To: design team
Subject: kick-off, magnetic stirrer hotplate with stand and temperature probe

Small teaching and works laboratories heat and stir liquids in beakers all day, and need one bench unit for both jobs. We expect to make 3,000 a year.

**Use.** Vessels run from a 100 ml beaker (about 50 mm across) to a one-litre beaker (105 mm across, 145 mm tall). A filled vessel weighs up to 30 N, and the plate must sink less than 1 mm under it. The unit must bring 250 ml of water from 20 to 80 °C within 20 minutes. Users set and read the liquid's own temperature in figures, up to 150 °C.

**Stirring.** It must turn a standard 9 x 35 mm coated stir bar, from standstill to 2,000 rpm, set by hand. The speed must not follow mains swings of 10%.

**Stand.** It holds the probe's tip at any height from 10 to 80 mm above the plate, and anywhere inside a centred one-litre beaker. It must also hold a 6 mm glass thermometer. Settings are changed without tools. With the base held, the stand must take a 10 N sideways push at its top without lasting bend.

**Size.** The base, with its controls but without leads, their plugs or the stand, fits on a bench space 280 mm wide and 200 mm deep. The plate's top is at most 150 mm above the bench, so that users can see into tall beakers. The mass is at most 3.5 kg.

**Safety.** The supply is 220 V, 50 Hz, through a standard detachable lead with a C13 connector. No single failure of the temperature control may let the heater run away. A cupful spilt over the plate must not reach live parts. The sides and controls stay below 60 °C in a 30 °C room. IEC 61010-1, 61010-2-010 and 61010-2-051 apply.

Processes and suppliers are open.

**Design reasoning**

**What the beakers ask of the plate**

A one-litre beaker is 105 mm across, so a 140 mm plate leaves 17 mm all round. Heating 250 ml by 60 K takes 0.25 kg x 4,190 x 60 = 63 kJ. In 20 minutes that is 52 W into the water, before losses and the plate's own warming. A 250 W heater leaves room for both.

The smallest beaker is the awkward one. It is 50 mm across and stands right over the stirring magnets, where a heater is hardest to place.

**Motor under the plate, controller beside it**

The motor hangs on the plate's axis and drives the magnets directly. A belt would allow a flatter case, but the temperature controller has a 72 mm square face, so the panel must be tall anyway. The 94 mm case takes both: 10 mm of bracket, 66 mm of motor, a 4.5 mm rear bearing boss, and 11.5 mm of air above the floor.

The controller reaches 80 mm behind the panel. Put in front of the motor, it would need 80 mm, about 20 mm for wires, 21 mm of motor radius and 70 mm of plate radius: 191 mm of case, and 218 mm with knob and fuse cap. That breaks the 200 mm limit. Side by side, the case is 244 x 150 mm.

**Bringing the magnets up through the heater**

A full-disc heater would put the magnets below cap, spreader, heater and backing plate: 0.8 + 2 + 1.5 + 3 mm, plus 2 mm of running room, or 9.3 mm under the vessel. A ring heater with a 54 mm bore lets them rise into the middle, 4.8 mm under the plate's top.

Two 20 x 6 mm magnets, one pole up and one down, sit on a 46 mm steel carrier that closes their field underneath. They are samarium-cobalt, because they run 2 mm from metal that can reach 250 °C, too hot for ordinary neodymium. The pocket is 52 mm wide, which leaves 3 mm round them.

**Heating the middle, where there is no heater**

A 2 mm aluminium spreader between heater and cap leads heat inwards. Spinning magnets induce currents in it, so twelve slits cut its middle into fingers. I estimate that they cut the loss at full speed from about 7.5 W to 0.5 W, still to be tested. The 3 mm aluminium backing plate is slit beside the magnets too.

The cap is 0.8 mm stainless, which stands chemicals and wiping. Six studs welded inside it, each with a 250 N disc spring, hold the layers together as they expand. The heater's loading is low: 250 W over 118 cm² is 2.1 W/cm².

**Keeping heat and spills out of the case**

Below the backing plate come a ceramic-fibre pad in a stainless tray, a 6.5 mm air gap, a blackened stainless shield and another 6.5 mm gap. Three of the studs run on through spacers as posts to the cover. The cap's rim hangs 1 mm below the tray and sheds drips outside it. Shaft and heater leads pass through embosses standing 4 mm above the cover's top.

**A speed that ignores the mains**

An AC motor on a phase control would slow as the mains sags. I use a 24 V DC motor on an isolated, regulated supply. The knob is to set 0.5 to 21 V through a regulator on its board, whose circuit has still to be worked out for the motor's running and starting currents. The motor turns at 2,700 rpm on 24 V without load, so it reaches 2,700 x 21/24 = 2,360 rpm.

**Two cut-offs behind the controller**

The controller reads a Pt100 probe in the liquid and pulses the heater through its relay. If the relay welds shut, a bimetal cut-out on the backing plate opens at 250 °C. If that sticks as well, a one-shot thermal fuse opens at 300 °C. Each has its own spring clip, so one loose clip does not free both.

**A stand set by two knobs**

A 7 mm stainless upright screws into a boss at the case's rear corner. A 3 mm steel angle inside the cover spreads its leverage into top and side. A 15 mm round clamp has two crossed 7.2 mm bores and a star knob at each end: one locks height and swing, the other reach and roll. A single screw for both rods would free reach and roll too whenever the user changed the height.

The probe reaches 186 mm below its collar. With its tip 10 mm above the plate, the 8 mm thick holder's underside is 188 mm up, clear of a 145 mm beaker. A second, 7 mm hole takes a thermometer hung on a silicone ring.

**Making 3,000 a year**

- Chassis, motor bracket, bench brackets, spreader, backing plate and shield are laser cut, and bent where needed. This asks for one thickness per piece, and slits as wide as the sheet is thick.
- The cover is punched and embossed on a turret, then bent. Chassis and cover are powder-coated 1 mm steel.
- The cap is spun, with an inside corner of two thicknesses. The tray is pressed.
- Rods, boss, clamp, carrier and probe collar are turned from bar.
- Speed knob and probe grip are injection moulded, star knobs and feet compression moulded; all need draft.
- Motor, heater, controller, power module, switch, connectors, magnets and fasteners are bought.

**Building it from the plate down**

1. Fit the chassis with bench brackets, feet, connectors, switch, speed board and controller.
2. Fit the cover with boss, motor and magnet carrier.
3. Lay the cap on its face and thread every layer on to its studs in sight, the cover last. Tighten the post nuts and connect the earths.
4. Join cover and chassis by one five-pole plug, and drive eight screws.
5. Add upright, clamp, arm and probe, then the loose stir bar and thermometer ring.

**Check against the brief**

- Volume: the processes suit 3,000 a year; not costed.
- Vessels: met; the flat top is 135 mm across.
- All-day use: not shown. The life of the motor's brushes, and of the relay that pulses the heater, must be worked out from their makers' figures.
- 30 N, sinking under 1 mm: to be tested, also with the load at the rim. Treated as a supported 150 x 244 mm steel panel, the cover gives 0.0157 x 30 x 150² / 19,200 = 0.55 mm at its middle.
- 250 ml to 80 °C in 20 minutes: to be tested. I estimate 115 W into the water, or 9 minutes plus warm-up.
- Liquid at 150 °C: to be tested. Setting and reading in figures: met, on the controller's two displays.
- Stirring from standstill to 2,000 rpm, set by hand: not met until the speed regulator is designed. At 21 V the motor reaches 2,360 rpm without load; with the bar in liquid, and standstill at 0.5 V, to be tested. At 21 V the motor gives up some of its rating: 25 x 21/24 = 22 W.
- Mains swings: the supply is regulated; to be tested at both limits.
- Probe height: met, 0 to 100 mm with the clamp fully on the rod, where 10 to 80 mm is asked.
- Probe position: met. It reaches 22 to 152 mm from the upright, and the beaker needs 27 to 133 mm.
- Thermometer: met. Alone, 6 mm glass would drop through the 7 mm hole, so a silicone ring comes with the unit. Its 5 mm bore stretches over the glass and grips it, and its 11 mm outside rests on the holder.
- Setting without tools: met, by the star knobs, the speed knob and the controller's keys.
- 10 N at the stand's top: the upright sees 10 x 306 / 33.7 = 91 MPa, which stainless bar bears. Without the socket's support, the 3.8 mm relief at the rod's foot would see 10 x 315 / 5.39 = 584 MPa and stay bent. Whether the socket takes the push before its 0.1 mm of play lets that happen has to be calculated, and the bore made closer if it does not. The rod's foot in its socket and the sheet round the boss are to be tested.
- Bench space: met, 274 x 177 mm over bench brackets, knob and fuse cap, within 280 x 200 mm.
- Plate height: met, 132 mm of the 150 mm allowed.
- Mass: met, 2.93 kg, and about 50 g more with the wires, against 3.5 kg.
- C13 lead: met, by a C14 inlet.
- Runaway: two cut-offs stand behind the relay; trip temperatures are to be tested.
- Spill, surface temperature and the three standards: to be tested.

The unit has some weak spots. Standing free, the unit tips at about 5 N on the clamp (29 N x 67 mm / 380 mm). That could spill hot liquid, so a 1.5 mm steel bracket between each foot and the chassis is screwed to the bench, with 4 mm screws to suit it. Even without the unit's weight, 10 N at the stand's top asks 10 x 422 / 128 = 33 N of the two brackets on the lifting side. That bends each with 16.5 x 29 / 7.5 = 64 MPa, which the steel bears; the stress from drawing down the 0.5 mm gap under each bracket comes on top and is still to be added, and the chassis floor round the feet is to be tested. The brackets tie the unit to one place, and it must not be used before they are screwed down. Whether laboratories can drill their benches is a question for the buyer; if not, the base needs another hold. The case's seams are not sealed, and its back has open vents above the mains inlet. From a flat top, spills would run on to the mains plug and the controller. The cover's top is therefore turned up 6 mm at front and back, so that they run off over its closed sides; whether the pool stays below the 4 mm embosses is to be tested. So are the three post holes in the flat top, which have no seals and get them if they leak, the 1 mm slits at the rim's ends, and a fast spill, which may jump a rim that stands only 4 mm outside the plate. If the probe is left out of the liquid, a plain controller would keep heating until the cut-out opens. This one is bought with a loop-break function, which opens its relay when the reading fails to rise; the delay is to be tested with a full litre. If the clamp is lowered too far, the tip lands and the probe rides up in its holder.

Not yet in the model below:

- Needed before release: speed regulator.

design.py (build123d, millimetres) builds the pieces and their assembly, and ends with product, the parts list, where each made piece names the folder of its shop programs. Its other words: bodies: what moves as one, the first standing still; joins: how the copies of a body hold; joints: a tree, each at 0 in the pose drawn; after: joints that move first; holds_by: the pair that keeps a setting, or hand, or load; flexible: thin and springy; stops: copies that meet at the end of a range; cables: drawn only; order: each copy with the way it comes from, and how far; show: about six seconds of the product at work; comes_out: pulls right out; beside: lies by the product; carries: the load of its use; yearly: how many are made in a year; spec: the ratings, loads, sizes and flows of such a product; turn: leaves its place by turning. Part 1 of 2:

FILE: design.py
"""Magnetic stirrer hotplate, 220 V 250 W, with stand, cross clamp and Pt100 probe."""
from math import cos, radians, sin

from build123d import *


# Case. Places on a panel are (to the right, up from the underside), as seen from outside.
CASE_W, CASE_D, CASE_H = 244, 150, 94
SHEET, BEND_R = 1, 1
SETBACK = SHEET + BEND_R
COVER_PLAY = 0.2  # a side, for the bends' scatter and the powder
CHASSIS_W, CHASSIS_H = CASE_W - 2 * (SHEET + COVER_PLAY), CASE_H - SHEET
SIDE_FLANGE, TOP_FLANGE, CORNER_GAP = 14, 7, 0.2
FLOOR = (CHASSIS_W - 1, CASE_D - 2 * (SIDE_FLANGE + SETBACK))  # it widens between the flanges
SCREW_INSET, SCREW_HEIGHTS = 8.5, (15, 79)
SIDE_SCREWS = [(s * (CASE_D / 2 - SCREW_INSET), h) for s in (-1, 1) for h in SCREW_HEIGHTS]
M3_CLEAR, M3_WIDE, M4_CLEAR, CLINCH_HOLE = 3.4, 4, 4.5, 4.2
NUT_H, EARTH_NUT_H, WASHER_T, LUG_T = 2.4, 3.2, 0.5, 0.8
FOOT_D, FOOT_TIP_D, FOOT_H = 20, 15, 10
FOOT_WEB, FOOT_RECESS = 4.5, 8  # the web is counted with the bench bracket above it
BENCH_T, BENCH_DROP, BENCH_SCREW, BENCH_END, BENCH_GAP = 1.5, 13, 29, 36, 0.5  # bench brackets, from the middle of a foot
RIM_H = 6  # the cover's top is turned up at front and back, so that spills leave over its sides
FEET = [(x, y) for x in (-101, 101) for y in (-61, 61)]
TOP = FOOT_H + CASE_H
ROCKER_AT, ROCKER_HOLE = (-90, 26.5), (22.2, 28.2)  # hole of a 25 x 31 snap-in rocker
KNOB_AT, POT_HOLE = (-24, 26.5), 8
CONTROLLER_AT, CONTROLLER_HOLE = (66.5, 46.5), 68.4  # IEC 61554 cut-out, 72 x 72
INLET_AT, INLET_HOLE, INLET_PITCH = (-75, 26), (27.5, 20), 40  # IEC 60320 C14
FUSE_AT, SOCKET_AT = (-25, 26), (54, 26)
FITTING_D, FITTING_FLAT, FITTING_PLAY = 12, 5.3, 0.25  # M12 fittings, with a flat against turning
EARTH_AT, COVER_EARTH_AT, EARTH_D = (60, 30), (-10, 40), 4
CABLE_CLIPS_AT, CABLE_CLIP_HOLE, CABLE_CLIP_Z = [(-5, 45), (-68, 45), (-60, -12)], 4.8, 8
LID_CLIP_AT, LID_CLIP_EAR, LID_CLIP_T = (-98, 0), 13, 1.5  # its stud lies under the plate
CONNECTOR_AT, CONNECTOR_H, PLUG_H, POLE_PITCH = (-104, 12), 16, 12, 5  # one plug joins the cover's wiring to the chassis
CONNECTOR_EARS = [(0, -19), (0, 19)]
VENT_L, VENT_W, VENT_PITCH, VENT_COUNT = 30, 3, 8, 10
FLOOR_VENTS, BACK_VENTS = [(-41, 15), (66, -30)], [(20, 68), (-60, 68)]  # for the motor and for the controller
DRIVER_HOLE = 8  # in the back, in line with the controller's clip screws

# Hot plate. Places are from its axis.
PLATE_AT = (-41, 0)
CAP_D, CAP_H, CAP_R, THIN = 140, 15, 1.6, 0.8
POST_R, POST_ANGLES = 60, (-90, 30, 150)
INNER_R = 34  # three short studs share the heater's clamping with the three posts
POSTS, INNER_STUDS = ([(r * cos(radians(a)), r * sin(radians(a))) for a in POST_ANGLES] for r in (POST_R, INNER_R))
STUDS = POSTS + INNER_STUDS
STUD_L, SHORT_STUD_L, SEAT_WASHER_D, DISC_SPRING_H = 40, 12, 9, 0.6  # each disc spring, 0.7 high when free, presses with 250 N
SPACER_D, SPACER_H = 5, 6.5
POST_HOLE = 3.6
SHIELD_D = 138
TRAY_D, TRAY_T, TRAY_R, TRAY_H, ROTOR_POCKET = 132, 0.5, 1.5, 6.5, 52  # it stays clear of the cap's rim, which sheds the drips
HEATER_D, HEATER_BORE, HEATER_T, BACKING_T = 134, 54, 1.5, 3
SPREADER_T, SPREADER_BORE, FLANGE_HOLE = 2, 14, 5.5
SLIT_R, BACKING_SLIT_R, SLIT_COUNT = 30, 40, 12  # slits keep eddy currents from braking the magnets
LEAD_AT, LEAD_HOLE, BUSH_HOLE = (0, 46), 12, 11
CURB_D, CURB_H = 16, 4  # the shaft and the leads pass through embosses that stand above a spill
CUTOUT_T, CUTOUT_L, CUTOUT_X, THERMAL_FUSE_L, THERMAL_FUSE_X = 4, 20, -2.2, 14, 4.2
STRAP_STUDS, STRAP_PITCH = (INNER_STUDS[1], POSTS[1]), POST_R - INNER_R
STRAP_T, STRAP_R, STRAP_LEG, STRAP_RISE, STRAP_TONGUE = 0.3, 1.2, 5.5, CUTOUT_T + 0.1, 5.5  # along the strip's middle
STRAP_SLOPE, STRAP_FREE = 4, 6  # degrees: the tongue slopes into what it presses on, and is bent further still
PAD_T = THIN + DISC_SPRING_H + 2 * NUT_H
PAD_OPEN = (3, 102)  # degrees left free for the cut-out, the thermal fuse and their leads
SHIELD_Z = TOP + SPACER_H
TRAY_Z = SHIELD_Z + THIN + SPACER_H
BACKING_Z = TRAY_Z + TRAY_T + PAD_T
HEATER_Z = BACKING_Z + BACKING_T
SPREADER_Z = HEATER_Z + HEATER_T
CAP_Z = SPREADER_Z + SPREADER_T

# Stirring drive
BRACKET_SPAN, BRACKET_L, BRACKET_W, BRACKET_H = 64, 92, 32, 10
BRACKET_STUDS = [(x, y) for x in (-39.5, 39.5) for y in (-10, 10)]
MOTOR_D, MOTOR_L, MOTOR_PITCH, MOTOR_THREAD_L, MOTOR_BOSS_D, MOTOR_BOSS_H = 42, 66, 29, 6, 17.5, 4.5  # 775 frame
MOTOR_TAGS = [(x, MOTOR_D / 2 + 4, 5 - MOTOR_L) for x in (-5, 5)]
BEARING_HOLE, SHAFT_HOLE = 20, 8
MOTOR_Z = TOP - SHEET - BRACKET_H
SHAFT_D, SHAFT_FLAT = 5, 2
CARRIER_D, CARRIER_T, HUB_D, HUB_H, HUB_DEPTH, SET_SCREW_Z = 46, 4, 14, 7.5, 9.5, 4
MAGNET_D, MAGNET_T, MAGNET_R, MAGNET_GAP = 20, 6, 13, 2
MAGNET_Z = SPREADER_Z - MAGNET_GAP - MAGNET_T
CARRIER_Z = MAGNET_Z - CARRIER_T - HUB_H

# Speed board
BOARD_W, BOARD_D, BOARD_T, STANDOFF_H = 104, 50, 1.6, 12
BOARD_AT = (KNOB_AT[0], -47)
BOARD_HOLES = [(x, y) for x in (-45, 45) for y in (-14, 20)]
BOARD_SLOT = (3.2, 4)  # the board slides until the potentiometer meets the panel
STANDOFFS = [(BOARD_AT[0] + x, BOARD_AT[1] + y) for x, y in BOARD_HOLES]
POT_SHOULDER, POT_LEG_PITCH, POT_LEG_HOLE = 3.8, 5, 1.2  # RK163 pattern: the legs stand 3.8 behind the face that meets the panel
POT_LEG_Y = SHEET + POT_SHOULDER - CASE_D / 2 - BOARD_AT[1]
WIRE_PADS = {"live": (-48, 8), "neutral": (-48, -2), "motor plus": (48, -5), "motor minus": (48, 0)}
WIRE_HOLE = 1.6
MODULE_AT, MODULE_SIZE, MODULE_PIN_HOLE = (-33, -1), (57.5, 33.6, 22.5), 1.3  # HLK-30M pattern, placed by its live pin
MODULE_PINS, MODULE_MIDDLE = [(0, 0), (0, -5.08), (51, 17.78), (51, 10.16)], (25.5, 3.8)  # live, neutral, minus, plus

# Speed knob
KNOB_D, KNOB_TOP_D, KNOB_H, KNOB_SKIRT, KNOB_GAP, KNOB_FLUTES = 15, 10.5, 15, 3.5, 1, 6
KNOB_CAP_D, KNOB_CAP_T = 8.5, 1
KNOB_SEAT_D, KNOB_SEAT_H, KNOB_BORE_Z = 7, 1, 5
POT_SHAFT_D, POT_SHAFT_L, KNOB_BORE = 6, 15, 5.8  # the knob squeezes a split, knurled 6 mm shaft
PRESS_FIT = 0.09  # knurls are drawn plain; their crests bite 0.2 to 0.3 on the diameter

# Controller. Places are from the middle of its face.
BEZEL, BEZEL_H, FACE, FACE_Z = 72, 10, 67, 9.5
SLEEVE, SLEEVE_L, CLIP_Z, CLIP_SCREW_X = 67.6, 80, -18, 4
KEYS, KEY_D = [(13 * i, -24.5) for i in range(3)], 9.5
MEASURED, SETTING = (" 27.0", (0, 20), 11), (" 23.0", (6.5, 6), 7.5)  # reading, place, pitch of the digits

# Stand
ROD_D, ROD_BORE, ROD_CHAMFER = 7, 7.2, 0.5
UPRIGHT_AT, UPRIGHT_L = (-99, 55), 315
THREAD_D, THREAD_PITCH = 5, 0.8
FOOT_THREAD_L, RELIEF_D, RELIEF_W = 10, 3.8, 2
BOSS_AF, BOSS_H, BOSS_SOCKET, BOSS_BORE, BOSS_CHAMFER = 16, 12, 9, 7.1, 1.2
BOSS_THREAD_D, BOSS_THREAD_PITCH, BOSS_THREAD_L, BOSS_RELIEF_D = 10, 1, 13, 8.6
BOSS_HOLE, BOSS_SCREW_D, BOSS_SCREW_Z, BOSS_WASHER_T = 10.5, 4, 7.5, 0.9
DOUBLER_T, DOUBLER_LEG, DOUBLER_END = 3, 22, 38
DOUBLER_FRONT, DOUBLER_BACK, DOUBLER_TAB = -33, 4, 11  # from the boss
DOUBLER_WALL = SHEET - CASE_W / 2 - UPRIGHT_AT[0]
CLAMP_D, CLAMP_L, CLAMP_OFFSET, CLAMP_CHAMFER = 15, 36, 6, 1
CLAMP_Z, SWING = 379.5, -28
STAR_D, STAR_T, STAR_LOBES, STAR_HUB_D, STAR_HUB_H, STAR_DISH = 22, 8, 6, 12, 9, 1.5
CLAMP_SCREW_L, CLAMP_SCREW_OUT = 20, 10
STAR_Z = CLAMP_SCREW_OUT - CLAMP_SCREW_L + STAR_HUB_H
ARM_L, ARM_REACH = 149, 59
SPIGOT_D, SPIGOT_L, SPIGOT_FIT = 4.5, 7.5, 0.05
HOLDER_L, HOLDER_W, HOLDER_T = 38, 20, 8
PROBE_X, PROBE_HOLE, THERMOMETER_X, THERMOMETER_HOLE = 11, 6.2, 27, 7
THERMOMETER_RING = (11, 5, 3)  # its bore stretches over 6 mm glass
PROBE_LEAD_IN = 8.2  # a countersink

# Probe. Heights are from the underside of its collar.
SHEATH_D, SHEATH_WALL, PROBE_REACH = 6, 0.5, 186
TIP_T, TIP_PLUG_D, TIP_PLUG_H = 0.8, 4.7, 0.6
SENSOR_D, SENSOR_L = 2.8, 15
NECK_D, NECK_H, HEX_AF, HEX_H, HEX_CHAMFER = 12, 8, 15, 6, 1.2
COLLAR_BORE, GRIP_BORE, GRIP_SEAT = 6.1, 12, 25
GRIP_KNURL_L, GRIP_PILOT = 8, (11.6, 11.2)  # beyond the knurl the seat steps down and tapers with the grip's draft
COLLAR_H = NECK_H + HEX_H + GRIP_SEAT
SHEATH_L = PROBE_REACH - TIP_T + COLLAR_H
GRIP_D, GRIP_H, GRIP_FLUTES, GRIP_CHAMFER = 19, 45, 6, 1
CABLE_D = 4
GRIP_WALL, GROMMET_HOLE, GROMMET_L = 2.5, 7, 5
FERRULE_D, FERRULE_L, FERRULE_FLANGE, FERRULE_T = 6, 8, 10.5, 1
RIB_R, RIB_W, RIB_COUNT = 4.3, 1, 3  # ribs in the grip trap the ferrule's flange against the collar

ON = (Align.CENTER, Align.CENTER, Align.MIN)
UNDER = (Align.CENTER, Align.CENTER, Align.MAX)


def turned(*profile):
    """Revolves a closed (radius, z) profile about z."""
    with BuildPart() as body:
        with BuildSketch(Plane.XZ):
            Polygon(*profile, align=None)
        revolve(axis=Axis.Z)
    return body.part


def ring(outside, bore, height):
    return turned((bore / 2, 0), (outside / 2, 0), (outside / 2, height), (bore / 2, height))


def folded(*middle_line, t=SHEET, r=BEND_R):
    """The section of a sheet that is bent along a line."""
    with BuildSketch() as section:
        with BuildLine():
            FilletPolyline(*middle_line, radius=r + t / 2)
        trace(line_width=t)
    return section.sketch


def holes(*groups):
    """Round holes, given as (diameter, places)."""
    with BuildSketch() as pattern:
        for d, places in groups:
            with Locations(*places):
                Circle(d / 2)
    return pattern.sketch


def fitting(play=0):
    """The section of a panel fitting's neck, or of its hole."""
    with BuildSketch() as neck:
        Circle(FITTING_D / 2 + play)
        split(bisect_by=Plane.YZ.offset(FITTING_FLAT + play), keep=Keep.BOTTOM)
    return neck.sketch


def vents(places):
    with BuildSketch() as pattern:
        with Locations(*places), GridLocations(VENT_PITCH, 0, VENT_COUNT, 1):
            SlotOverall(VENT_L, VENT_W, rotation=90)
    return pattern.sketch


# ---- Case

def front_openings():
    with BuildSketch() as openings:
        with Locations(ROCKER_AT):
            Rectangle(*ROCKER_HOLE)
        with Locations(KNOB_AT):
            Circle(POT_HOLE / 2)
        with Locations(CONTROLLER_AT):
            Rectangle(CONTROLLER_HOLE, CONTROLLER_HOLE)
    return openings.sketch


def back_openings():
    with BuildSketch() as openings:
        with Locations(INLET_AT):
            RectangleRounded(*INLET_HOLE, 2)
            with GridLocations(INLET_PITCH, 0, 2, 1):
                Circle(CLINCH_HOLE / 2)
        with Locations(FUSE_AT, SOCKET_AT):
            add(fitting(FITTING_PLAY))
        with Locations((-CONTROLLER_AT[0], CONTROLLER_AT[1])), GridLocations(SLEEVE + 2 * CLIP_SCREW_X, 0, 2, 1):
            Circle(DRIVER_HOLE / 2)
    return openings.sketch


def floor_openings():
    fixings = holes((CLINCH_HOLE, FEET + STANDOFFS), (EARTH_D, [EARTH_AT]), (CABLE_CLIP_HOLE, CABLE_CLIPS_AT))
    return fixings + Pos(*CONNECTOR_AT) * holes((3, CONNECTOR_EARS))


def on_plate(places):
    return [(PLATE_AT[0] + x, PLATE_AT[1] + y) for x, y in places]


TOP_HOLES = [(3, on_plate(BRACKET_STUDS) + [LID_CLIP_AT]), (POST_HOLE, on_plate(POSTS)), (EARTH_D, [COVER_EARTH_AT]), (BOSS_HOLE, [UPRIGHT_AT])]
CURB_HOLES = [(SHAFT_HOLE, [PLATE_AT]), (BUSH_HOLE, on_plate([LEAD_AT]))]


def make_chassis():
    """Floor, front and back in one blank; flanges carry the cover."""
    x, y, low, high = (CHASSIS_W - SHEET) / 2, (CASE_D - SHEET) / 2, SHEET / 2, CHASSIS_H - SHEET / 2
    lip, flange = CASE_D / 2 - TOP_FLANGE, CASE_D / 2 - SIDE_FLANGE
    front, back = Plane.XZ.offset(CASE_D / 2), Plane((0, CASE_D / 2, 0), (-1, 0, 0), (0, 1, 0))
    with BuildPart() as chassis:
        with BuildSketch(Plane.YZ):
            add(folded((-lip, high), (-y, high), (-y, low), (y, low), (y, high), (lip, high)))
        extrude(amount=CHASSIS_W / 2 - SETBACK - CORNER_GAP, both=True)
        with BuildSketch(Plane.XY.offset(SETBACK + CORNER_GAP)):
            with PolarLocations(0, 2):
                add(folded((-x, flange), (-x, y), (x, y), (x, flange)))
        extrude(amount=CHASSIS_H - 2 * (SETBACK + CORNER_GAP))
        with BuildSketch():
            Rectangle(*FLOOR)
        extrude(amount=SHEET)
        with BuildSketch(front):
            add(front_openings())
        with BuildSketch(back):
            add([back_openings(), vents(BACK_VENTS)])
        with BuildSketch(Plane.XY.offset(SHEET)):
            add([floor_openings(), vents(FLOOR_VENTS)])
        extrude(amount=-SHEET, mode=Mode.SUBTRACT)
        with BuildSketch(Plane.YZ):
            add(holes((CLINCH_HOLE, SIDE_SCREWS)))
        extrude(amount=CASE_W, both=True, mode=Mode.SUBTRACT)
    return chassis.part


def make_cover():
    x, y, high = (CASE_W - SHEET) / 2, (CASE_D - SHEET) / 2, CASE_H - SHEET / 2
    with BuildPart() as cover:
        with BuildSketch(Plane.XZ):
            add(folded((-x, 0), (-x, high), (x, high), (x, 0)))
        extrude(amount=CASE_D / 2, both=True)
        with Locations((0, 0, CASE_H)), GridLocations(0, CASE_D - SETBACK, 1, 2):  # room for the rims' bends, and a slit at each end
            Box(CASE_W - 2 * SETBACK, SETBACK, SHEET, align=UNDER, mode=Mode.SUBTRACT)
        with BuildSketch(Plane.YZ):
            add(folded((-y, CASE_H + RIM_H), (-y, high), (y, high), (y, CASE_H + RIM_H)))
        extrude(amount=CASE_W / 2 - SETBACK - SHEET, both=True)
        for z, mode in ((CASE_H, Mode.ADD), (CASE_H - SHEET, Mode.SUBTRACT)):
            with Locations(*[(*at, z) for _, (at,) in CURB_HOLES]):
                Cone(CURB_D / 2 + CURB_H, CURB_D / 2, CURB_H, align=ON, mode=mode)
        with BuildSketch(Plane.XY.offset(CASE_H - SHEET)):
            add(holes(*TOP_HOLES, *CURB_HOLES))
        extrude(amount=SHEET + CURB_H, mode=Mode.SUBTRACT)
        with BuildSketch(Plane.YZ):
            add(holes((M3_WIDE, SIDE_SCREWS)))
        extrude(amount=CASE_W, both=True, mode=Mode.SUBTRACT)
    return cover.part


def make_foot():
    with BuildPart() as foot:
        Cone(FOOT_TIP_D / 2, FOOT_D / 2, FOOT_H - BENCH_T, align=ON)
        fillet(foot.edges().sort_by(Axis.Z)[0], 2)
        Cone(FOOT_RECESS / 2 + 0.2, FOOT_RECESS / 2, FOOT_H - FOOT_WEB, align=ON, mode=Mode.SUBTRACT)
        Hole(M3_CLEAR / 2)
    return foot.part


def make_bench_bracket():
    """Lies between a foot and the chassis; z = 0 is its upper face. Its screw in the bench squeezes the foot."""
    high, low = -BENCH_T / 2, BENCH_GAP + BENCH_T / 2 - FOOT_H
    with BuildPart() as bracket:
        with BuildSketch(Plane.XZ):
            add(folded((-FOOT_D / 2, high), (BENCH_DROP, high), (BENCH_DROP, low), (BENCH_END, low), t=BENCH_T, r=BENCH_T))
        extrude(amount=FOOT_D / 2, both=True)
        with BuildSketch():
            add(holes((M3_CLEAR, [(0, 0)]), (M4_CLEAR, [(BENCH_SCREW, 0)])))
        extrude(amount=-FOOT_H, mode=Mode.SUBTRACT)
    return bracket.part


# ---- Hot plate

def make_plate_cap():
    """Spun dish; z = 0 is the inside of its top."""
    with BuildPart() as cap:
        with Locations((0, 0, THIN)):
            Cylinder(CAP_D / 2, CAP_H, align=UNDER)
        fillet(cap.edges().sort_by(Axis.Z)[-1], CAP_R + THIN)
        offset(amount=-THIN, openings=cap.faces().sort_by(Axis.Z)[0])
    return cap.part


def plate_disc(d, thickness, *groups, slit_r=0):
    """A layer of the plate, with its holes, and with slits as wide as it is thick."""
    with BuildPart() as disc:
        with BuildSketch():
            Circle(d / 2)
            add(holes(*groups), mode=Mode.SUBTRACT)
            if slit_r:
                with PolarLocations(slit_r / 2, SLIT_COUNT, start_angle=180 / SLIT_COUNT):
                    SlotOverall(slit_r, thickness, mode=Mode.SUBTRACT)
        extrude(amount=thickness)
    return disc.part


def make_heat_spreader():
    """Lies between heater and cap; its fingers lead the heat in over the magnets, to where the vessel stands."""
    return plate_disc(HEATER_D, SPREADER_T, (SPREADER_BORE, [(0, 0)]), (FLANGE_HOLE, STUDS), slit_r=SLIT_R)


def make_heater():
    with BuildPart() as heater:
        add(plate_disc(HEATER_D, HEATER_T, (HEATER_BORE, [(0, 0)]), (M4_CLEAR, STUDS)))
        with Locations(LEAD_AT), GridLocations(5, 0, 2, 1):
            Cylinder(1, 4, align=UNDER)
    return heater.part


def make_backing_plate():
    return plate_disc(HEATER_D, BACKING_T, (ROTOR_POCKET, [(0, 0)]), (M3_WIDE, STUDS), (LEAD_HOLE, [LEAD_AT]), slit_r=BACKING_SLIT_R)


def make_insulation_pad():
    start, end = PAD_OPEN
    with BuildPart() as pad:
        with BuildSketch(Plane.XZ.rotated((0, 0, end))), Locations((ROTOR_POCKET / 2 + TRAY_T + TRAY_R, 0)):
            Rectangle((TRAY_D - ROTOR_POCKET) / 2 - 2 * (TRAY_T + TRAY_R), PAD_T, align=Align.MIN)
        revolve(axis=Axis.Z, revolution_arc=360 + start - end)
        with BuildSketch():  # notches for the nuts
            for r in (POST_R + 3, INNER_R - 3):
                with PolarLocations(r, len(POSTS), start_angle=POST_ANGLES[0]):
                    SlotCenterToCenter(6, SEAT_WASHER_D + 3)
        extrude(amount=PAD_T, mode=Mode.SUBTRACT)
    return pad.part

def make_tray():
    """A ring-shaped pan, whose two walls shut the pad in."""
    inner, outer, low = (ROTOR_POCKET + TRAY_T) / 2, (TRAY_D - TRAY_T) / 2, TRAY_T / 2
    with BuildPart() as tray:
        with BuildSketch(Plane.XZ):
            add(folded((inner, TRAY_H), (inner, low), (outer, low), (outer, TRAY_H), t=TRAY_T, r=TRAY_R))
        revolve(axis=Axis.Z)
        with BuildSketch():
            add(holes((POST_HOLE, POSTS), (BUSH_HOLE, [LEAD_AT])))
        extrude(amount=TRAY_T, mode=Mode.SUBTRACT)
    return tray.part


def make_heat_shield():
    return plate_disc(SHIELD_D, THIN, (ROTOR_POCKET, [(0, 0)]), (POST_HOLE, POSTS), (BUSH_HOLE, [LEAD_AT]))


def make_spacer():
    return ring(SPACER_D, M3_CLEAR, SPACER_H)


def make_cutout_strap():
    """A spring clip round a stud on z. One presses the cut-out on to the backing plate, and one the thermal fuse."""
    low, high, slope = STRAP_T / 2, STRAP_T / 2 + STRAP_RISE, radians(STRAP_SLOPE)
    tip = (STRAP_LEG + STRAP_TONGUE * cos(slope), high - STRAP_TONGUE * sin(slope))
    with BuildPart() as strap:
        with BuildSketch(Plane.XZ):
            add(folded((-SEAT_WASHER_D / 2, low), (STRAP_LEG, low), (STRAP_LEG, high), tip, t=STRAP_T, r=STRAP_R))
        extrude(amount=SEAT_WASHER_D / 2, both=True)
        Hole(POST_HOLE / 2)
    return strap.part


def make_thermal_cutout():
    with BuildPart() as cutout:
        Box(8, CUTOUT_L, CUTOUT_T)
        fillet(cutout.edges().filter_by(Axis.Y), 1)
        Cylinder(0.6, CUTOUT_L + 4, rotation=(90, 0, 0))
    return cutout.part


def make_thermal_fuse():
    with BuildPart() as fuse:
        Cylinder(CUTOUT_T / 2, THERMAL_FUSE_L, rotation=(90, 0, 0))
        Cylinder(0.5, THERMAL_FUSE_L + 4, rotation=(90, 0, 0))
    return fuse.part


def make_lead_bush():
    """Its collar roofs the cover's emboss."""
    r, collar, top = CURB_D / 2 + 1, SPACER_H - 0.3, TRAY_Z + TRAY_T + 1 - TOP
    return turned((3.5, -3), (5, -3), (5, CURB_H), (r, CURB_H), (r, collar), (5, collar), (5, top), (3.5, top))


def make_weld_stud(length):
    return turned((0, 0), (2.25, 0), (2.25, -0.8), (1.5, -0.8), (1.5, 0.4 - length), (1.1, -length), (0, -length))


# ---- Stirring drive

def bracket_holes():
    return holes((BEARING_HOLE, [(0, 0)]), (M4_CLEAR, [(s * MOTOR_PITCH / 2, 0) for s in (-1, 1)]))

def make_motor_bracket():
    x, low, high = (BRACKET_SPAN - SHEET) / 2, SHEET / 2, BRACKET_H - SHEET / 2
    with BuildPart() as bracket:
        with BuildSketch(Plane.XZ):
            add(folded((-BRACKET_L / 2, high), (-x, high), (-x, low), (x, low), (x, high), (BRACKET_L / 2, high)))
        extrude(amount=BRACKET_W / 2, both=True)
        with BuildSketch():
            add([bracket_holes(), holes((M3_WIDE, BRACKET_STUDS))])
        extrude(amount=BRACKET_H, mode=Mode.SUBTRACT)
    return bracket.part


def make_motor():
    """Permanent-magnet motor; z = 0 is the face that it is screwed by."""
    with BuildPart() as motor:
        Cylinder(MOTOR_D / 2, MOTOR_L, align=UNDER)
        fillet(motor.edges().filter_by(GeomType.CIRCLE), 1.5)
        with Locations((0, 0, -MOTOR_L / 2)):
            Cylinder(MOTOR_BOSS_D / 2, MOTOR_L + 2 * MOTOR_BOSS_H)
        with GridLocations(MOTOR_PITCH, 0, 2, 1):
            Cylinder(2, MOTOR_THREAD_L, align=UNDER, mode=Mode.SUBTRACT)
        with Locations(*MOTOR_TAGS):
            Box(4.8, 8, 0.5, align=(Align.CENTER, Align.MAX, Align.CENTER))
        Hole(SHAFT_D / 2 + 0.02)
    return motor.part


def make_motor_shaft():
    r, tail, top = SHAFT_D / 2 - 0.01, -MOTOR_L - MOTOR_BOSS_H, CARRIER_Z + HUB_DEPTH - MOTOR_Z
    with BuildPart() as shaft:
        add(turned((0, tail), (r, tail), (r, top - 0.6), (r - 0.6, top), (0, top)))
        with Locations((0, -SHAFT_FLAT - 1, top)):
            Box(SHAFT_D, 2, 15, align=UNDER, mode=Mode.SUBTRACT)
    return shaft.part


def make_magnet_carrier():
    with BuildPart() as carrier:
        Cylinder(HUB_D / 2, HUB_H, align=ON)
        with Locations((0, 0, HUB_H)):
            Cylinder(CARRIER_D / 2, CARRIER_T, align=ON)
        chamfer(carrier.edges().filter_by(GeomType.CIRCLE).sort_by(Axis.Z)[0], 0.5)
        Cylinder(SHAFT_D / 2, HUB_DEPTH, align=ON, mode=Mode.SUBTRACT)  # it sits on the shaft's end, which sets the magnets' gap
        with PolarLocations(MAGNET_R, 2):
            Hole(3 / 2)
        with BuildSketch(Plane.XZ):
            with Locations((0, SET_SCREW_Z)):
                Circle(3 / 2)
        extrude(amount=HUB_D, mode=Mode.SUBTRACT)
    return carrier.part


def make_magnet():
    return turned((1.7, 0), (MAGNET_D / 2, 0), (MAGNET_D / 2, MAGNET_T), (3.36, MAGNET_T), (1.7, MAGNET_T - 1.66))


def make_stir_bar():
    with BuildPart() as bar:
        Cylinder(4.5, 35, rotation=(0, 90, 0))
        fillet(bar.edges().filter_by(GeomType.CIRCLE), 4)
    return bar.part


# ---- Speed control

def make_speed_board():
    with BuildPart() as board:
        with BuildSketch():
            RectangleRounded(BOARD_W, BOARD_D, 2)
            legs = [(i * POT_LEG_PITCH, POT_LEG_Y) for i in (-1, 0, 1)]
            add(holes((POT_LEG_HOLE, legs), (WIRE_HOLE, WIRE_PADS.values())), mode=Mode.SUBTRACT)
            with Locations(MODULE_AT):
                add(holes((MODULE_PIN_HOLE, MODULE_PINS)), mode=Mode.SUBTRACT)
            with Locations(*BOARD_HOLES):
                SlotOverall(BOARD_SLOT[1], BOARD_SLOT[0], rotation=90, mode=Mode.SUBTRACT)
        extrude(amount=BOARD_T)
    return board.part


def make_power_module():
    with BuildPart() as module:
        with Locations(MODULE_MIDDLE):
            Box(*MODULE_SIZE, align=ON)
        fillet(module.edges().filter_by(Axis.Z), 1)
        with Locations(*MODULE_PINS):
            Cylinder(0.5, 3.5, align=UNDER)
    return module.part


def make_potentiometer():
    """16 mm body with an M7 x 0.75 bush; z = 0 is the outside of the panel."""
    leg_z, drop = -SHEET - POT_SHOULDER, KNOB_AT[1] - STANDOFF_H - BOARD_T
    with BuildPart() as pot:
        add(turned((0, -11.5), (8.5, -11.5), (8.5, -SHEET), (3.5, -SHEET), (3.5, 4), (3.02, 4), (3.02, -6), (0, -6)))
        with Locations(Location((0, -drop, leg_z), (-90, 0, 0))):
            Box(14, 2, drop - 4, align=ON)
            with GridLocations(POT_LEG_PITCH, 0, 3, 1):
                Cylinder(0.5, 3.5, align=UNDER)
    return pot.part


def make_pot_shaft():
    r, squeezed, end = POT_SHAFT_D / 2, (KNOB_BORE + PRESS_FIT) / 2, POT_SHAFT_L - SHEET
    with BuildPart() as shaft:
        add(turned((0, -6), (r, -6), (r, 5), (squeezed, 5), (squeezed, end - 0.5), (squeezed - 0.5, end), (0, end)))
        with Locations((0, 0, end)):
            Box(1, POT_SHAFT_D, 7, align=UNDER, mode=Mode.SUBTRACT)
    return shaft.part


def make_speed_knob():
    r, bore, seat_z, web_z = KNOB_D / 2, KNOB_BORE / 2, KNOB_H - KNOB_SEAT_H, POT_SHAFT_L - SHEET - KNOB_GAP
    with BuildPart() as knob:
        with BuildSketch(Plane.XZ) as section:
            Polygon((6.2, 0), (r, 0), (r - 0.05, KNOB_SKIRT - 0.7), (r - 1, KNOB_SKIRT), (KNOB_TOP_D / 2, KNOB_H), (KNOB_SEAT_D / 2, KNOB_H),
                    (KNOB_SEAT_D / 2, seat_z), (0, seat_z), (0, web_z), (bore, web_z), (bore, web_z - 3), (bore + 0.05, KNOB_BORE_Z),
                    (3.9, KNOB_BORE_Z), (4, 3), (6.15, 1.5), align=None)
            fillet([v for v in section.vertices() if v.X > 0 and 0 < v.Y < KNOB_H], 0.4)
        revolve(axis=Axis.Z)
        with PolarLocations(r + 1.5, KNOB_FLUTES), Locations(Location((0, 0, KNOB_SKIRT + 0.5), (0, -6, 0))):
            Cylinder(3, KNOB_H, align=ON, mode=Mode.SUBTRACT)
    return knob.part


def make_knob_cap():
    plug, depth = KNOB_SEAT_D / 2 - 0.1, KNOB_SEAT_H - 0.2
    with BuildPart() as cap:
        add(turned((0, KNOB_CAP_T), (KNOB_CAP_D / 2, KNOB_CAP_T), (KNOB_CAP_D / 2, 0), (plug, 0), (plug, -depth), (0, -depth)))
        fillet(cap.edges().sort_by(Axis.Z)[-1], 0.6)
    return cap.part


# ---- Panel units. z = 0 is the outside of the panel.

def make_rocker_switch():
    w, h = ROCKER_HOLE
    with BuildPart() as switch:
        Box(25, 31, 2.5, align=ON)
        chamfer(switch.edges().group_by(Axis.Z)[-1], 0.6)
        Box(w - 0.4, h - 0.4, 20, align=UNDER)
        with BuildSketch(Plane.YZ):  # two barbs
            Polygon((h / 2 - 0.3, -SHEET), (h / 2 - 0.3, -6), (h / 2 + 0.6, -SHEET), align=None)
            mirror(about=Plane.YZ)
        extrude(amount=4, both=True)
        with Locations((0, 0, -14)):
            Box(19.4, 23, 20, align=ON, mode=Mode.SUBTRACT)
        with Locations((0, 0, 1)):
            Cylinder(1.05, 21, rotation=(0, 90, 0), mode=Mode.SUBTRACT)
        with Locations((0, 0, -20)), GridLocations(11, 14, 2, 2):
            Box(6.3, 0.8, 9, align=UNDER)
    return switch.part


def make_rocker():
    with BuildPart() as rocker:
        with BuildSketch(Plane.YZ):
            Polygon((-10.6, -2), (10.6, -2), (10.9, 2), (0, 2.6), (-10.2, 5.5), (-10.9, 1), align=None)
        extrude(amount=9.5, both=True)
        Cylinder(1, 20.8, rotation=(0, 90, 0))
    return rocker.part


def segments(reading, at, pitch):
    """The bars that a four-digit display lights for a reading."""
    bars = dict(a=(0, 2), b=(1, 1), c=(1, -1), d=(0, -2), e=(-1, -1), f=(-1, 1), g=(0, 0))
    figures = {" ": "", "0": "abcdef", "2": "abged", "3": "abgcd", "7": "abc", "8": "abcdefg"}
    step = pitch / 4
    with BuildSketch() as lit:
        for i, figure in enumerate(reading.replace(".", "")):
            for u, v in (bars[b] for b in figures[figure]):
                with Locations((at[0] + (i - 1.5) * pitch + u * step, at[1] + v * step)):
                    Rectangle(1.5 * step, 0.4 * step, rotation=90 * u)
        with Locations((at[0] + pitch - 0.3 * step, at[1] - 2 * step)):
            Circle(0.2 * step)
    return lit.sketch


def make_display(reading, at, pitch):
    with BuildPart() as display:
        with Locations((*at, FACE_Z - 1)):
            Box(4 * pitch, 1.3 * pitch, 2, align=UNDER)
        with BuildSketch(Plane.XY.offset(FACE_Z - 1)):
            add(segments(reading, at, pitch))
        extrude(amount=1)
    return display.part


def make_controller():
    with BuildPart() as controller:
        Box(BEZEL, BEZEL, BEZEL_H, align=ON)
        fillet(controller.edges().filter_by(Axis.Z), 1)
        with GridLocations(0, BEZEL, 1, 2):
            Box(54, 2, 3, align=ON, mode=Mode.SUBTRACT)
        Box(SLEEVE, SLEEVE, SLEEVE_L, align=UNDER)
        with Locations((0, 0, FACE_Z)):
            Box(FACE, FACE, 1, align=ON, mode=Mode.SUBTRACT)
        with Locations((0, 0, -1)):
            Box(SLEEVE - 10, SLEEVE - 4, SLEEVE_L - 4, align=UNDER, mode=Mode.SUBTRACT)
        with BuildSketch(Plane.XY.offset(FACE_Z)):  # six indicators and the unlit bars
            with Locations(*[(9 * i, -4.5) for i in (-3, -2, -1, 1, 2, 3)]):
                Ellipse(3, 1.8)
            add([segments("888.8", *display[1:]) for display in (MEASURED, SETTING)])
        extrude(amount=-0.3, mode=Mode.SUBTRACT)
        add([make_display(*MEASURED), make_display(*SETTING)], mode=Mode.SUBTRACT)
        with Locations((0, 0, CLIP_Z)), GridLocations(SLEEVE, 0, 2, 1):  # slots for the clips
            Box(4, 8, 8, mode=Mode.SUBTRACT)
        with Locations((0, 0, -SLEEVE_L)), GridLocations(50, 10, 2, 5):  # screw terminals
            Cylinder(2.5, 3, align=UNDER)
    return controller.part


def make_keypad():
    with BuildPart() as keypad:
        with BuildSketch(Plane.XY.offset(FACE_Z)):
            with Locations((0, -19.5)):
                RectangleRounded(FACE - 1, 22.5, 1)
            add(holes((KEY_D + 0.2, KEYS)), mode=Mode.SUBTRACT)
        extrude(amount=0.4)
    return keypad.part


def make_key():
    with BuildPart() as key:
        Cylinder(KEY_D / 2, 1.2, align=ON)
        fillet(key.edges().sort_by(Axis.Z)[-1], 0.6)
    return key.part


def make_controller_clip():
    """Hooks into the sleeve; its screw bears on the back of the panel."""
    with BuildPart() as clip:
        with Locations((CLIP_SCREW_X, 0, 0)):
            Box(2 * CLIP_SCREW_X, 12, 12)
            Hole(3 / 2)
        Box(3.8, 8, 8)
    return clip.part


def make_inlet():
    w, h = INLET_HOLE
    with BuildPart() as inlet:
        with BuildSketch():
            RectangleRounded(50, 23, 5)
        extrude(amount=3)
        with BuildSketch():
            RectangleRounded(w - 0.5, h - 0.5, 2)
        extrude(amount=-17)
        with BuildSketch(Plane.XY.offset(3)):
            Polygon((-12, -8), (12, -8), (12, 3), (7, 8), (-7, 8), (-12, 3), align=None)
        extrude(amount=-17, mode=Mode.SUBTRACT)
        with Locations((-7, -2, -13), (7, -2, -13), (0, 2, -13)):
            Box(2, 4, 26)
        with GridLocations(INLET_PITCH, 0, 2, 1):
            Hole(M3_CLEAR / 2)
    return inlet.part


def make_fuse_holder():
    with BuildPart() as holder:
        add(turned((4.5, 3), (7.5, 3), (7.5, 0), (5, 0), (5, -26), (0, -26), (0, -23), (2.7, -23), (2.7, -4), (4.5, -4)))
        extrude(fitting() - holes((10, [(0, 0)])), amount=-10)
        with Locations((0, 0, -26)), GridLocations(0, 7, 1, 2):
            Box(4.8, 0.6, 7, align=UNDER)
    return holder.part


def make_fuse_cap():
    return turned((0, -3), (4.5, -3), (4.5, 3), (6, 3), (5.5, 10), (0, 10))


def make_probe_socket():
    with BuildPart() as socket:
        add(turned((0, 0), (7.5, 0), (7.5, 1.5), (6, 1.5), (6, 6.5), (0, 6.5)))
        extrude(fitting(), amount=-10)
        with Locations((0, 0, -10)), GridLocations(3.5, 0, 3, 1):
            Cylinder(0.8, 4, align=UNDER)
    return socket.part


def make_probe_plug():
    """Its coupling ring and cable clamp are drawn as one with it"""
    return turned((6, 2), (7.5, 2), (7.5, 10), (5.5, 10), (5.5, 24), (4, 30), (0, 30), (0, 6.5), (6, 6.5))


def make_harness_socket():
    with BuildPart() as socket:
        with BuildSketch():
            SlotOverall(46, 8, rotation=90)
            add(holes((M3_CLEAR, CONNECTOR_EARS)), mode=Mode.SUBTRACT)
        extrude(amount=2)
        Box(12, 6 * POLE_PITCH, CONNECTOR_H, align=ON)
        with Locations((0, 0, CONNECTOR_H)):
            Box(8, 26, 8, align=UNDER, mode=Mode.SUBTRACT)
        with Locations((-6, 0, CONNECTOR_H - 3)):  # catch for the plug's latch
            Box(1.6, 6, 2)
        with Locations((6, 0, 4)), GridLocations(0, POLE_PITCH, 1, 5):
            Cylinder(1.8, 4, rotation=(0, 90, 0))
    return socket.part


def make_harness_plug():
    with BuildPart() as plug:
        Box(12, 6 * POLE_PITCH, PLUG_H - 2, align=ON)
        Box(7.8, 25.8, 7.5, align=UNDER)
        with BuildSketch(Plane.XZ):  # latch
            Polygon((-6, 9), (-8.2, 9), (-8.2, -6.5), (-7.2, -6.5), (-6.2, -4), (-7, -4), (-7, 7), (-6, 7), align=None)
        extrude(amount=3, both=True)
        with GridLocations(0, POLE_PITCH, 1, 5):
            Cylinder(1.8, PLUG_H, align=ON)
    return plug.part


# ---- Stand

def make_rod_boss():
    """A hexagon, which a spanner holds while its nut is tightened."""
    flat, t, relief = BOSS_AF / 2, BOSS_THREAD_D / 2, BOSS_RELIEF_D / 2
    seat, end = BOSS_H - BOSS_SOCKET, -BOSS_THREAD_L
    with BuildPart() as boss:
        with BuildSketch(Plane.XY.offset(end)):
            RegularPolygon(flat, 6, major_radius=False)
        extrude(amount=BOSS_H - end)
        add(turned((THREAD_D / 2, end), (t - 0.7, end), (t, end + 0.7), (t, -RELIEF_W), (relief, -RELIEF_W), (relief, 0), (flat + 1.5, 0),
                   (flat + 1.5, BOSS_H - BOSS_CHAMFER), (flat - 0.5, BOSS_H), (BOSS_BORE / 2, BOSS_H), (BOSS_BORE / 2, seat), (THREAD_D / 2, seat)),
            mode=Mode.INTERSECT)
        with Locations(Location((0, 0, BOSS_SCREW_Z), (-90, 0, 0))):  # its set screw keeps the upright from unscrewing
            Cylinder(BOSS_SCREW_D / 2, BOSS_AF, align=ON, mode=Mode.SUBTRACT)
    return boss.part


def doubler_top():
    """The level leg, with holes for the boss and for the plate's nearest stud."""
    with BuildSketch() as top:
        with Locations((DOUBLER_END, DOUBLER_FRONT)):
            Rectangle(DOUBLER_END + BOSS_HOLE, DOUBLER_TAB - DOUBLER_FRONT, align=(Align.MAX, Align.MIN))
        add(holes((BOSS_HOLE, [(0, 0)]), (M3_WIDE, [Vector(PLATE_AT) + POSTS[2] - UPRIGHT_AT])), mode=Mode.SUBTRACT)
    return top.sketch


def make_boss_plate():
    """An angle in the cover's corner, which leads the upright's leverage into the top and the side."""
    x, high = DOUBLER_WALL + DOUBLER_T / 2, DOUBLER_T / 2
    with BuildPart() as plate:
        with BuildSketch(Plane.XZ.offset(-DOUBLER_BACK)):
            add(folded((x, DOUBLER_T - DOUBLER_LEG), (x, high), (-BOSS_HOLE, high), t=DOUBLER_T, r=DOUBLER_T))
        extrude(amount=DOUBLER_BACK - DOUBLER_FRONT)
        extrude(doubler_top(), amount=DOUBLER_T)
    return plate.part


def make_upright():
    r, t, c, end = ROD_D / 2, THREAD_D / 2, ROD_CHAMFER, -FOOT_THREAD_L
    return turned((0, end), (t - c, end), (t, end + c), (t, -RELIEF_W), (RELIEF_D / 2, -RELIEF_W), (RELIEF_D / 2, 0), (r, 0),
                  (r, UPRIGHT_L - c), (r - c, UPRIGHT_L), (0, UPRIGHT_L))


def make_arm():
    """Its knurled spigot, from z = 0 up, is pressed into the holder."""
    r, s, c = ROD_D / 2, (SPIGOT_D + SPIGOT_FIT) / 2, ROD_CHAMFER
    return turned((0, -ARM_L), (r - c, -ARM_L), (r, c - ARM_L), (r, 0), (s, 0), (s, SPIGOT_L - c), (s - c, SPIGOT_L), (0, SPIGOT_L))


def make_cross_clamp():
    with BuildPart() as clamp:
        Cylinder(CLAMP_D / 2, CLAMP_L)
        chamfer(clamp.edges().filter_by(GeomType.CIRCLE), CLAMP_CHAMFER)
        with Locations(Location((0, 0, CLAMP_OFFSET), (90, 0, 0)), Location((0, 0, -CLAMP_OFFSET), (0, 90, 0))):
            Hole(ROD_BORE / 2)
        with Locations((0, 0, CLAMP_OFFSET), Location((0, 0, -CLAMP_OFFSET), (180, 0, 0))):
            Cylinder(THREAD_D / 2, CLAMP_L, align=ON, mode=Mode.SUBTRACT)
    return clamp.part


def make_clamp_screw():
    with BuildPart() as screw:
        with BuildSketch():
            RegularPolygon(4, 6, major_radius=False)
        extrude(amount=3.5)
        Cylinder(THREAD_D / 2, CLAMP_SCREW_L, align=UNDER)
    return screw.part


def make_star_knob():
    """Moulded over the clamp screw, whose head bears on z = 0."""
    with BuildPart() as knob:
        with BuildSketch(Plane.XY.offset(STAR_Z)) as star:
            Circle(STAR_D / 2)
            with PolarLocations(STAR_D / 2 + 2.5, STAR_LOBES, start_angle=180 / STAR_LOBES):
                Circle(5, mode=Mode.SUBTRACT)
            fillet(star.vertices(), 2)
        extrude(amount=STAR_T, taper=2)
        fillet(knob.edges().group_by(Axis.Z)[-1], 1.2)
        with Locations((0, 0, STAR_Z + STAR_T - STAR_DISH + 17)):
            Sphere(17, rotation=(90, 0, 0), mode=Mode.SUBTRACT)
        with Locations((0, 0, STAR_Z)):
            Cone(STAR_HUB_D / 2, STAR_HUB_D / 2 + 0.4, STAR_HUB_H, align=UNDER)
        add(make_clamp_screw(), mode=Mode.SUBTRACT)
    return knob.part

def make_probe_holder():
    with BuildPart() as holder:
        with Locations((HOLDER_L / 2, 0, 0)):
            Box(HOLDER_L, HOLDER_W, HOLDER_T)
        with Locations((PROBE_X, 0, HOLDER_T / 2)):
            CounterSinkHole(PROBE_HOLE / 2, PROBE_LEAD_IN / 2, counter_sink_angle=90)
        with Locations((THERMOMETER_X, 0, 0)):
            Hole(THERMOMETER_HOLE / 2)
        with BuildSketch(Plane.YZ):
            Circle(SPIGOT_D / 2)
        extrude(amount=PROBE_X, mode=Mode.SUBTRACT)
    return holder.part


# ---- Probe

def make_probe_sheath():
    return ring(SHEATH_D, SHEATH_D - 2 * SHEATH_WALL, SHEATH_L)


def make_probe_tip():
    r, plug = SHEATH_D / 2, TIP_PLUG_D / 2
    return turned((0, -TIP_T), (r, -TIP_T), (r, 0), (plug, 0), (plug, TIP_PLUG_H), (0, TIP_PLUG_H))


def make_probe_collar():
    bore, neck, flat, seat = COLLAR_BORE / 2, NECK_D / 2, HEX_AF / 2, (GRIP_BORE + PRESS_FIT) / 2
    shoulder, (root, end) = NECK_H + HEX_H, ((d + PRESS_FIT) / 2 for d in GRIP_PILOT)
    with BuildPart() as collar:
        with BuildSketch():
            RegularPolygon(flat, 6, major_radius=False)
        extrude(amount=COLLAR_H)
        add(turned((bore, 0), (neck - 0.5, 0), (neck, 0.5), (neck, NECK_H), (flat - 0.5, NECK_H), (flat + 1.5, NECK_H + HEX_CHAMFER),
                   (flat + 1.5, shoulder - HEX_CHAMFER), (flat - 0.5, shoulder), (seat, shoulder), (seat, shoulder + GRIP_KNURL_L),
                   (root, shoulder + GRIP_KNURL_L + 0.5), (end, COLLAR_H - 0.5), (end - 0.5, COLLAR_H), (bore, COLLAR_H)), mode=Mode.INTERSECT)
    return collar.part

def make_probe_grip():
    r, bore, roof, (root, end) = GRIP_D / 2, GRIP_BORE / 2, GRIP_H - GRIP_WALL, (d / 2 for d in GRIP_PILOT)
    with BuildPart() as grip:
        add(turned((bore, 0), (r - GRIP_CHAMFER, 0), (r, GRIP_CHAMFER), (r - 0.6, GRIP_H), (GROMMET_HOLE / 2, GRIP_H), (GROMMET_HOLE / 2, roof),
                   (end - 0.2, roof), (end, GRIP_SEAT - 0.5), (root, GRIP_KNURL_L + 0.5), (bore, GRIP_KNURL_L)))
        fillet(grip.edges().group_by(Axis.Z)[-1].sort_by(SortBy.RADIUS)[-1], 1.5)
        with BuildSketch(Plane.XY.offset(GRIP_SEAT + FERRULE_T)), PolarLocations(RIB_R, RIB_COUNT):
            Polygon((0, -RIB_W / 2), (2, -RIB_W / 2 - 2.5), (2, RIB_W / 2 + 2.5), (0, RIB_W / 2), align=None)
        extrude(amount=roof - GRIP_SEAT - FERRULE_T, taper=-0.5)
        with BuildSketch(Plane.XZ) as flute:
            Polygon((r + 1, 1), (r + 1, GRIP_H), (r - 1.2, GRIP_H), (r - 0.7, 9), align=None)
        with PolarLocations(0, GRIP_FLUTES):
            add(extrude(flute.sketch, amount=5, both=True, mode=Mode.PRIVATE), mode=Mode.SUBTRACT)
    return grip.part


def make_grommet():
    bore, neck = CABLE_D / 2, GROMMET_HOLE / 2
    return turned((bore, 1.5), (5, 1.5), (5.5, 0), (neck, 0), (neck, -GRIP_WALL), (neck + 0.7, -GRIP_WALL), (neck, -GROMMET_L), (bore, -GROMMET_L))


def make_cable_ferrule():
    bore, r, flange = CABLE_D / 2, FERRULE_D / 2, FERRULE_FLANGE / 2
    return turned((bore, 0), (flange, 0), (flange, FERRULE_T), (r, FERRULE_T), (r, FERRULE_L), (bore, FERRULE_L))


def rod(d, length):
    with BuildPart() as body:
        Cylinder(d / 2, length, align=ON)
    return body.part


# ---- Fasteners

def make_pan_screw(d, length):
    head, height = {3: (5.6, 2.4), 4: (8, 3.1)}[d]
    with BuildPart() as screw:
        Cylinder(head / 2, height, align=ON)
        fillet(screw.edges().sort_by(Axis.Z)[-1], height / 2)
        with Locations((0, 0, height)), PolarLocations(0, 2, angular_range=180):
            Box(head / 2, 0.7, 1.2, align=UNDER, mode=Mode.SUBTRACT)
        Cylinder(d / 2, length, align=UNDER)
    return screw.part


def make_set_screw(d, length):
    return turned((0, 0), (d / 2, 0), (d / 2, -length), (0, -length))


def make_nut(d, flats, height):
    with BuildPart() as nut:
        with BuildSketch():
            RegularPolygon(flats / 2, 6, major_radius=False)
            Circle(d / 2, mode=Mode.SUBTRACT)
        extrude(amount=height)
    return nut.part


def make_clinch_nut():
    return turned((1.5, -0.9), (CLINCH_HOLE / 2, -0.9), (CLINCH_HOLE / 2, 0), (3.15, 0), (3.15, 1.5), (1.5, 1.5))


def make_ring_lug(bore):
    with BuildPart() as lug:
        with BuildSketch():
            Circle(4)
            Rectangle(12, 3.6, align=(Align.MIN, Align.CENTER))
            Circle(bore / 2, mode=Mode.SUBTRACT)
        extrude(amount=LUG_T)
        with Locations((11, 0, 2)):
            Cylinder(1.8, 6, rotation=(0, 90, 0))
    return lug.part


def cable_eye():
    with BuildPart() as eye:
        Box(12, 12, CABLE_CLIP_Z - 4, align=ON)
        with BuildSketch(Plane.XZ), Locations((0, CABLE_CLIP_Z)):
            Circle(5)
            Circle(3.2, mode=Mode.SUBTRACT)
        extrude(amount=2, both=True)
    return eye.part


def make_cable_clip():
    """Its split arrowhead snaps through the floor."""
    r = CABLE_CLIP_HOLE / 2 - 0.1
    with BuildPart() as clip:
        add(turned((0, 0), (r, 0), (r, -SHEET), (r + 0.6, -SHEET), (r - 0.6, -4.5), (0, -4.5)))
        Box(1.6, 2 * CABLE_CLIP_HOLE, 4.5, align=UNDER, mode=Mode.SUBTRACT)
        add(cable_eye())
    return clip.part


def make_lid_clip():
    """z runs through the hole in its ear."""
    with BuildPart() as clip:
        with BuildSketch():
            SlotCenterPoint((LID_CLIP_EAR / 2, 0), (0, 0), 10)
        extrude(amount=LID_CLIP_T)
        Hole(M3_CLEAR / 2)
        with Locations((LID_CLIP_EAR, 0, 0)):
            add(cable_eye())
    return clip.part


# ---- Places

FLIP = Rot(180, 0, 0)
CASE = Pos(0, 0, FOOT_H)
FRONT = Plane((0, -CASE_D / 2, FOOT_H), (1, 0, 0), (0, -1, 0)).location
BACK = Plane((0, CASE_D / 2, FOOT_H), (-1, 0, 0), (0, 1, 0)).location
SIDES = [Pos(s * CASE_W / 2, y, FOOT_H + h) * Rot(0, s * 90, 0) for s in (-1, 1) for y, h in SIDE_SCREWS]
PLATE = Pos(*PLATE_AT)
MOTOR = PLATE * Pos(0, 0, MOTOR_Z)
STRAP = PLATE * Rot(0, 0, POST_ANGLES[1]) * Pos(INNER_R + STRAP_PITCH / 2, 0, BACKING_Z) * FLIP
STRAP_SEATS = [STRAP * Rot(0, 0, a) * Pos(-STRAP_PITCH / 2, 0) for a in (0, 180)]
CUTOUT, THERMAL_FUSE = (STRAP * Pos(x, 0, CUTOUT_T / 2) for x in (CUTOUT_X, THERMAL_FUSE_X))
BOARD = CASE * Pos(*BOARD_AT, STANDOFF_H)
ROCKER, POT, CONTROLLER = (FRONT * Pos(*at) for at in (ROCKER_AT, KNOB_AT, CONTROLLER_AT))
INLET, FUSE, SOCKET = (BACK * Pos(*at) for at in (INLET_AT, FUSE_AT, SOCKET_AT))
INLET_SCREWS = [INLET * Pos(s * INLET_PITCH / 2, 0) for s in (-1, 1)]
CLIPS = [CONTROLLER * Rot(0, 0, a) * Pos(SLEEVE / 2, 0, CLIP_Z) for a in (0, 180)]
EARTH, COVER_EARTH = CASE * Pos(*EARTH_AT, SHEET), Pos(*COVER_EARTH_AT, TOP - SHEET) * FLIP
BOND = EARTH * Pos(0, 0, LUG_T + WASHER_T + EARTH_NUT_H)  # the inlet's lug has its own nut, under the cover's lead
EARTH_LUGS = [EARTH * Rot(0, 0, 45), BOND * Rot(0, 0, 170), COVER_EARTH * Rot(0, 0, -45), COVER_EARTH * Pos(0, 0, LUG_T) * Rot(0, 0, 150)]
EARTH_NUTS = [EARTH_LUGS[i] * Pos(0, 0, LUG_T) for i in (0, 1, 3)]
CABLE_CLIPS = [CASE * Pos(*at, SHEET) * Rot(0, 0, 90) for at in CABLE_CLIPS_AT]
LID_CLIP = Pos(*LID_CLIP_AT, TOP - SHEET) * Rot(0, 180, 0)
CONNECTOR = CASE * Pos(*CONNECTOR_AT, SHEET)
HEATER_SEATS = [PLATE * Pos(*at, BACKING_Z) * FLIP for at in STUDS]
HEATER_NUTS = [at * Pos(0, 0, THIN + DISC_SPRING_H) for at in HEATER_SEATS]
BRACKET_NUTS = [PLATE * Pos(*at, TOP - 2 * SHEET) * FLIP for at in BRACKET_STUDS]
BOSS_NUT = Pos(*UPRIGHT_AT, TOP - SHEET - DOUBLER_T) * FLIP
MOTOR_SCREWS = [MOTOR * Pos(s * MOTOR_PITCH / 2, 0, SHEET) for s in (-1, 1)]
MAGNETS = [PLATE * Pos(s * MAGNET_R, 0, MAGNET_Z) for s in (-1, 1)]
STUD_ENDS = [PLATE * Pos(*at, TOP - SHEET - below) * FLIP for at, below in zip(POSTS, (0, 0, DOUBLER_T))]
PLATE_LUG = STUD_ENDS[1] * Pos(0, 0, WASHER_T + NUT_H)
UPRIGHT = Pos(*UPRIGHT_AT, TOP + BOSS_H - BOSS_SOCKET)
ROD_OFFSET = CLAMP_OFFSET - (ROD_BORE - ROD_D) / 2  # each screw presses its rod toward the middle of the clamp
STAND = Pos(*UPRIGHT_AT, CLAMP_Z) * Rot(0, 0, SWING)
CLAMP = STAND * Pos(0, ROD_OFFSET, 0) * Rot(90, 0, 0)
CLAMP_SCREWS = [CLAMP * Rot(a, 0, 0) * Pos(0, 0, ROD_OFFSET + ROD_D / 2 + CLAMP_SCREW_L) for a in (0, 180)]
HOLDER = STAND * Pos(ARM_REACH, 2 * ROD_OFFSET, 0)
PROBE = HOLDER * Pos(PROBE_X, 0, HOLDER_T / 2)
SHEATH = PROBE * Pos(0, 0, TIP_T - PROBE_REACH)
GRIP = PROBE * Pos(0, 0, NECK_H + HEX_H)
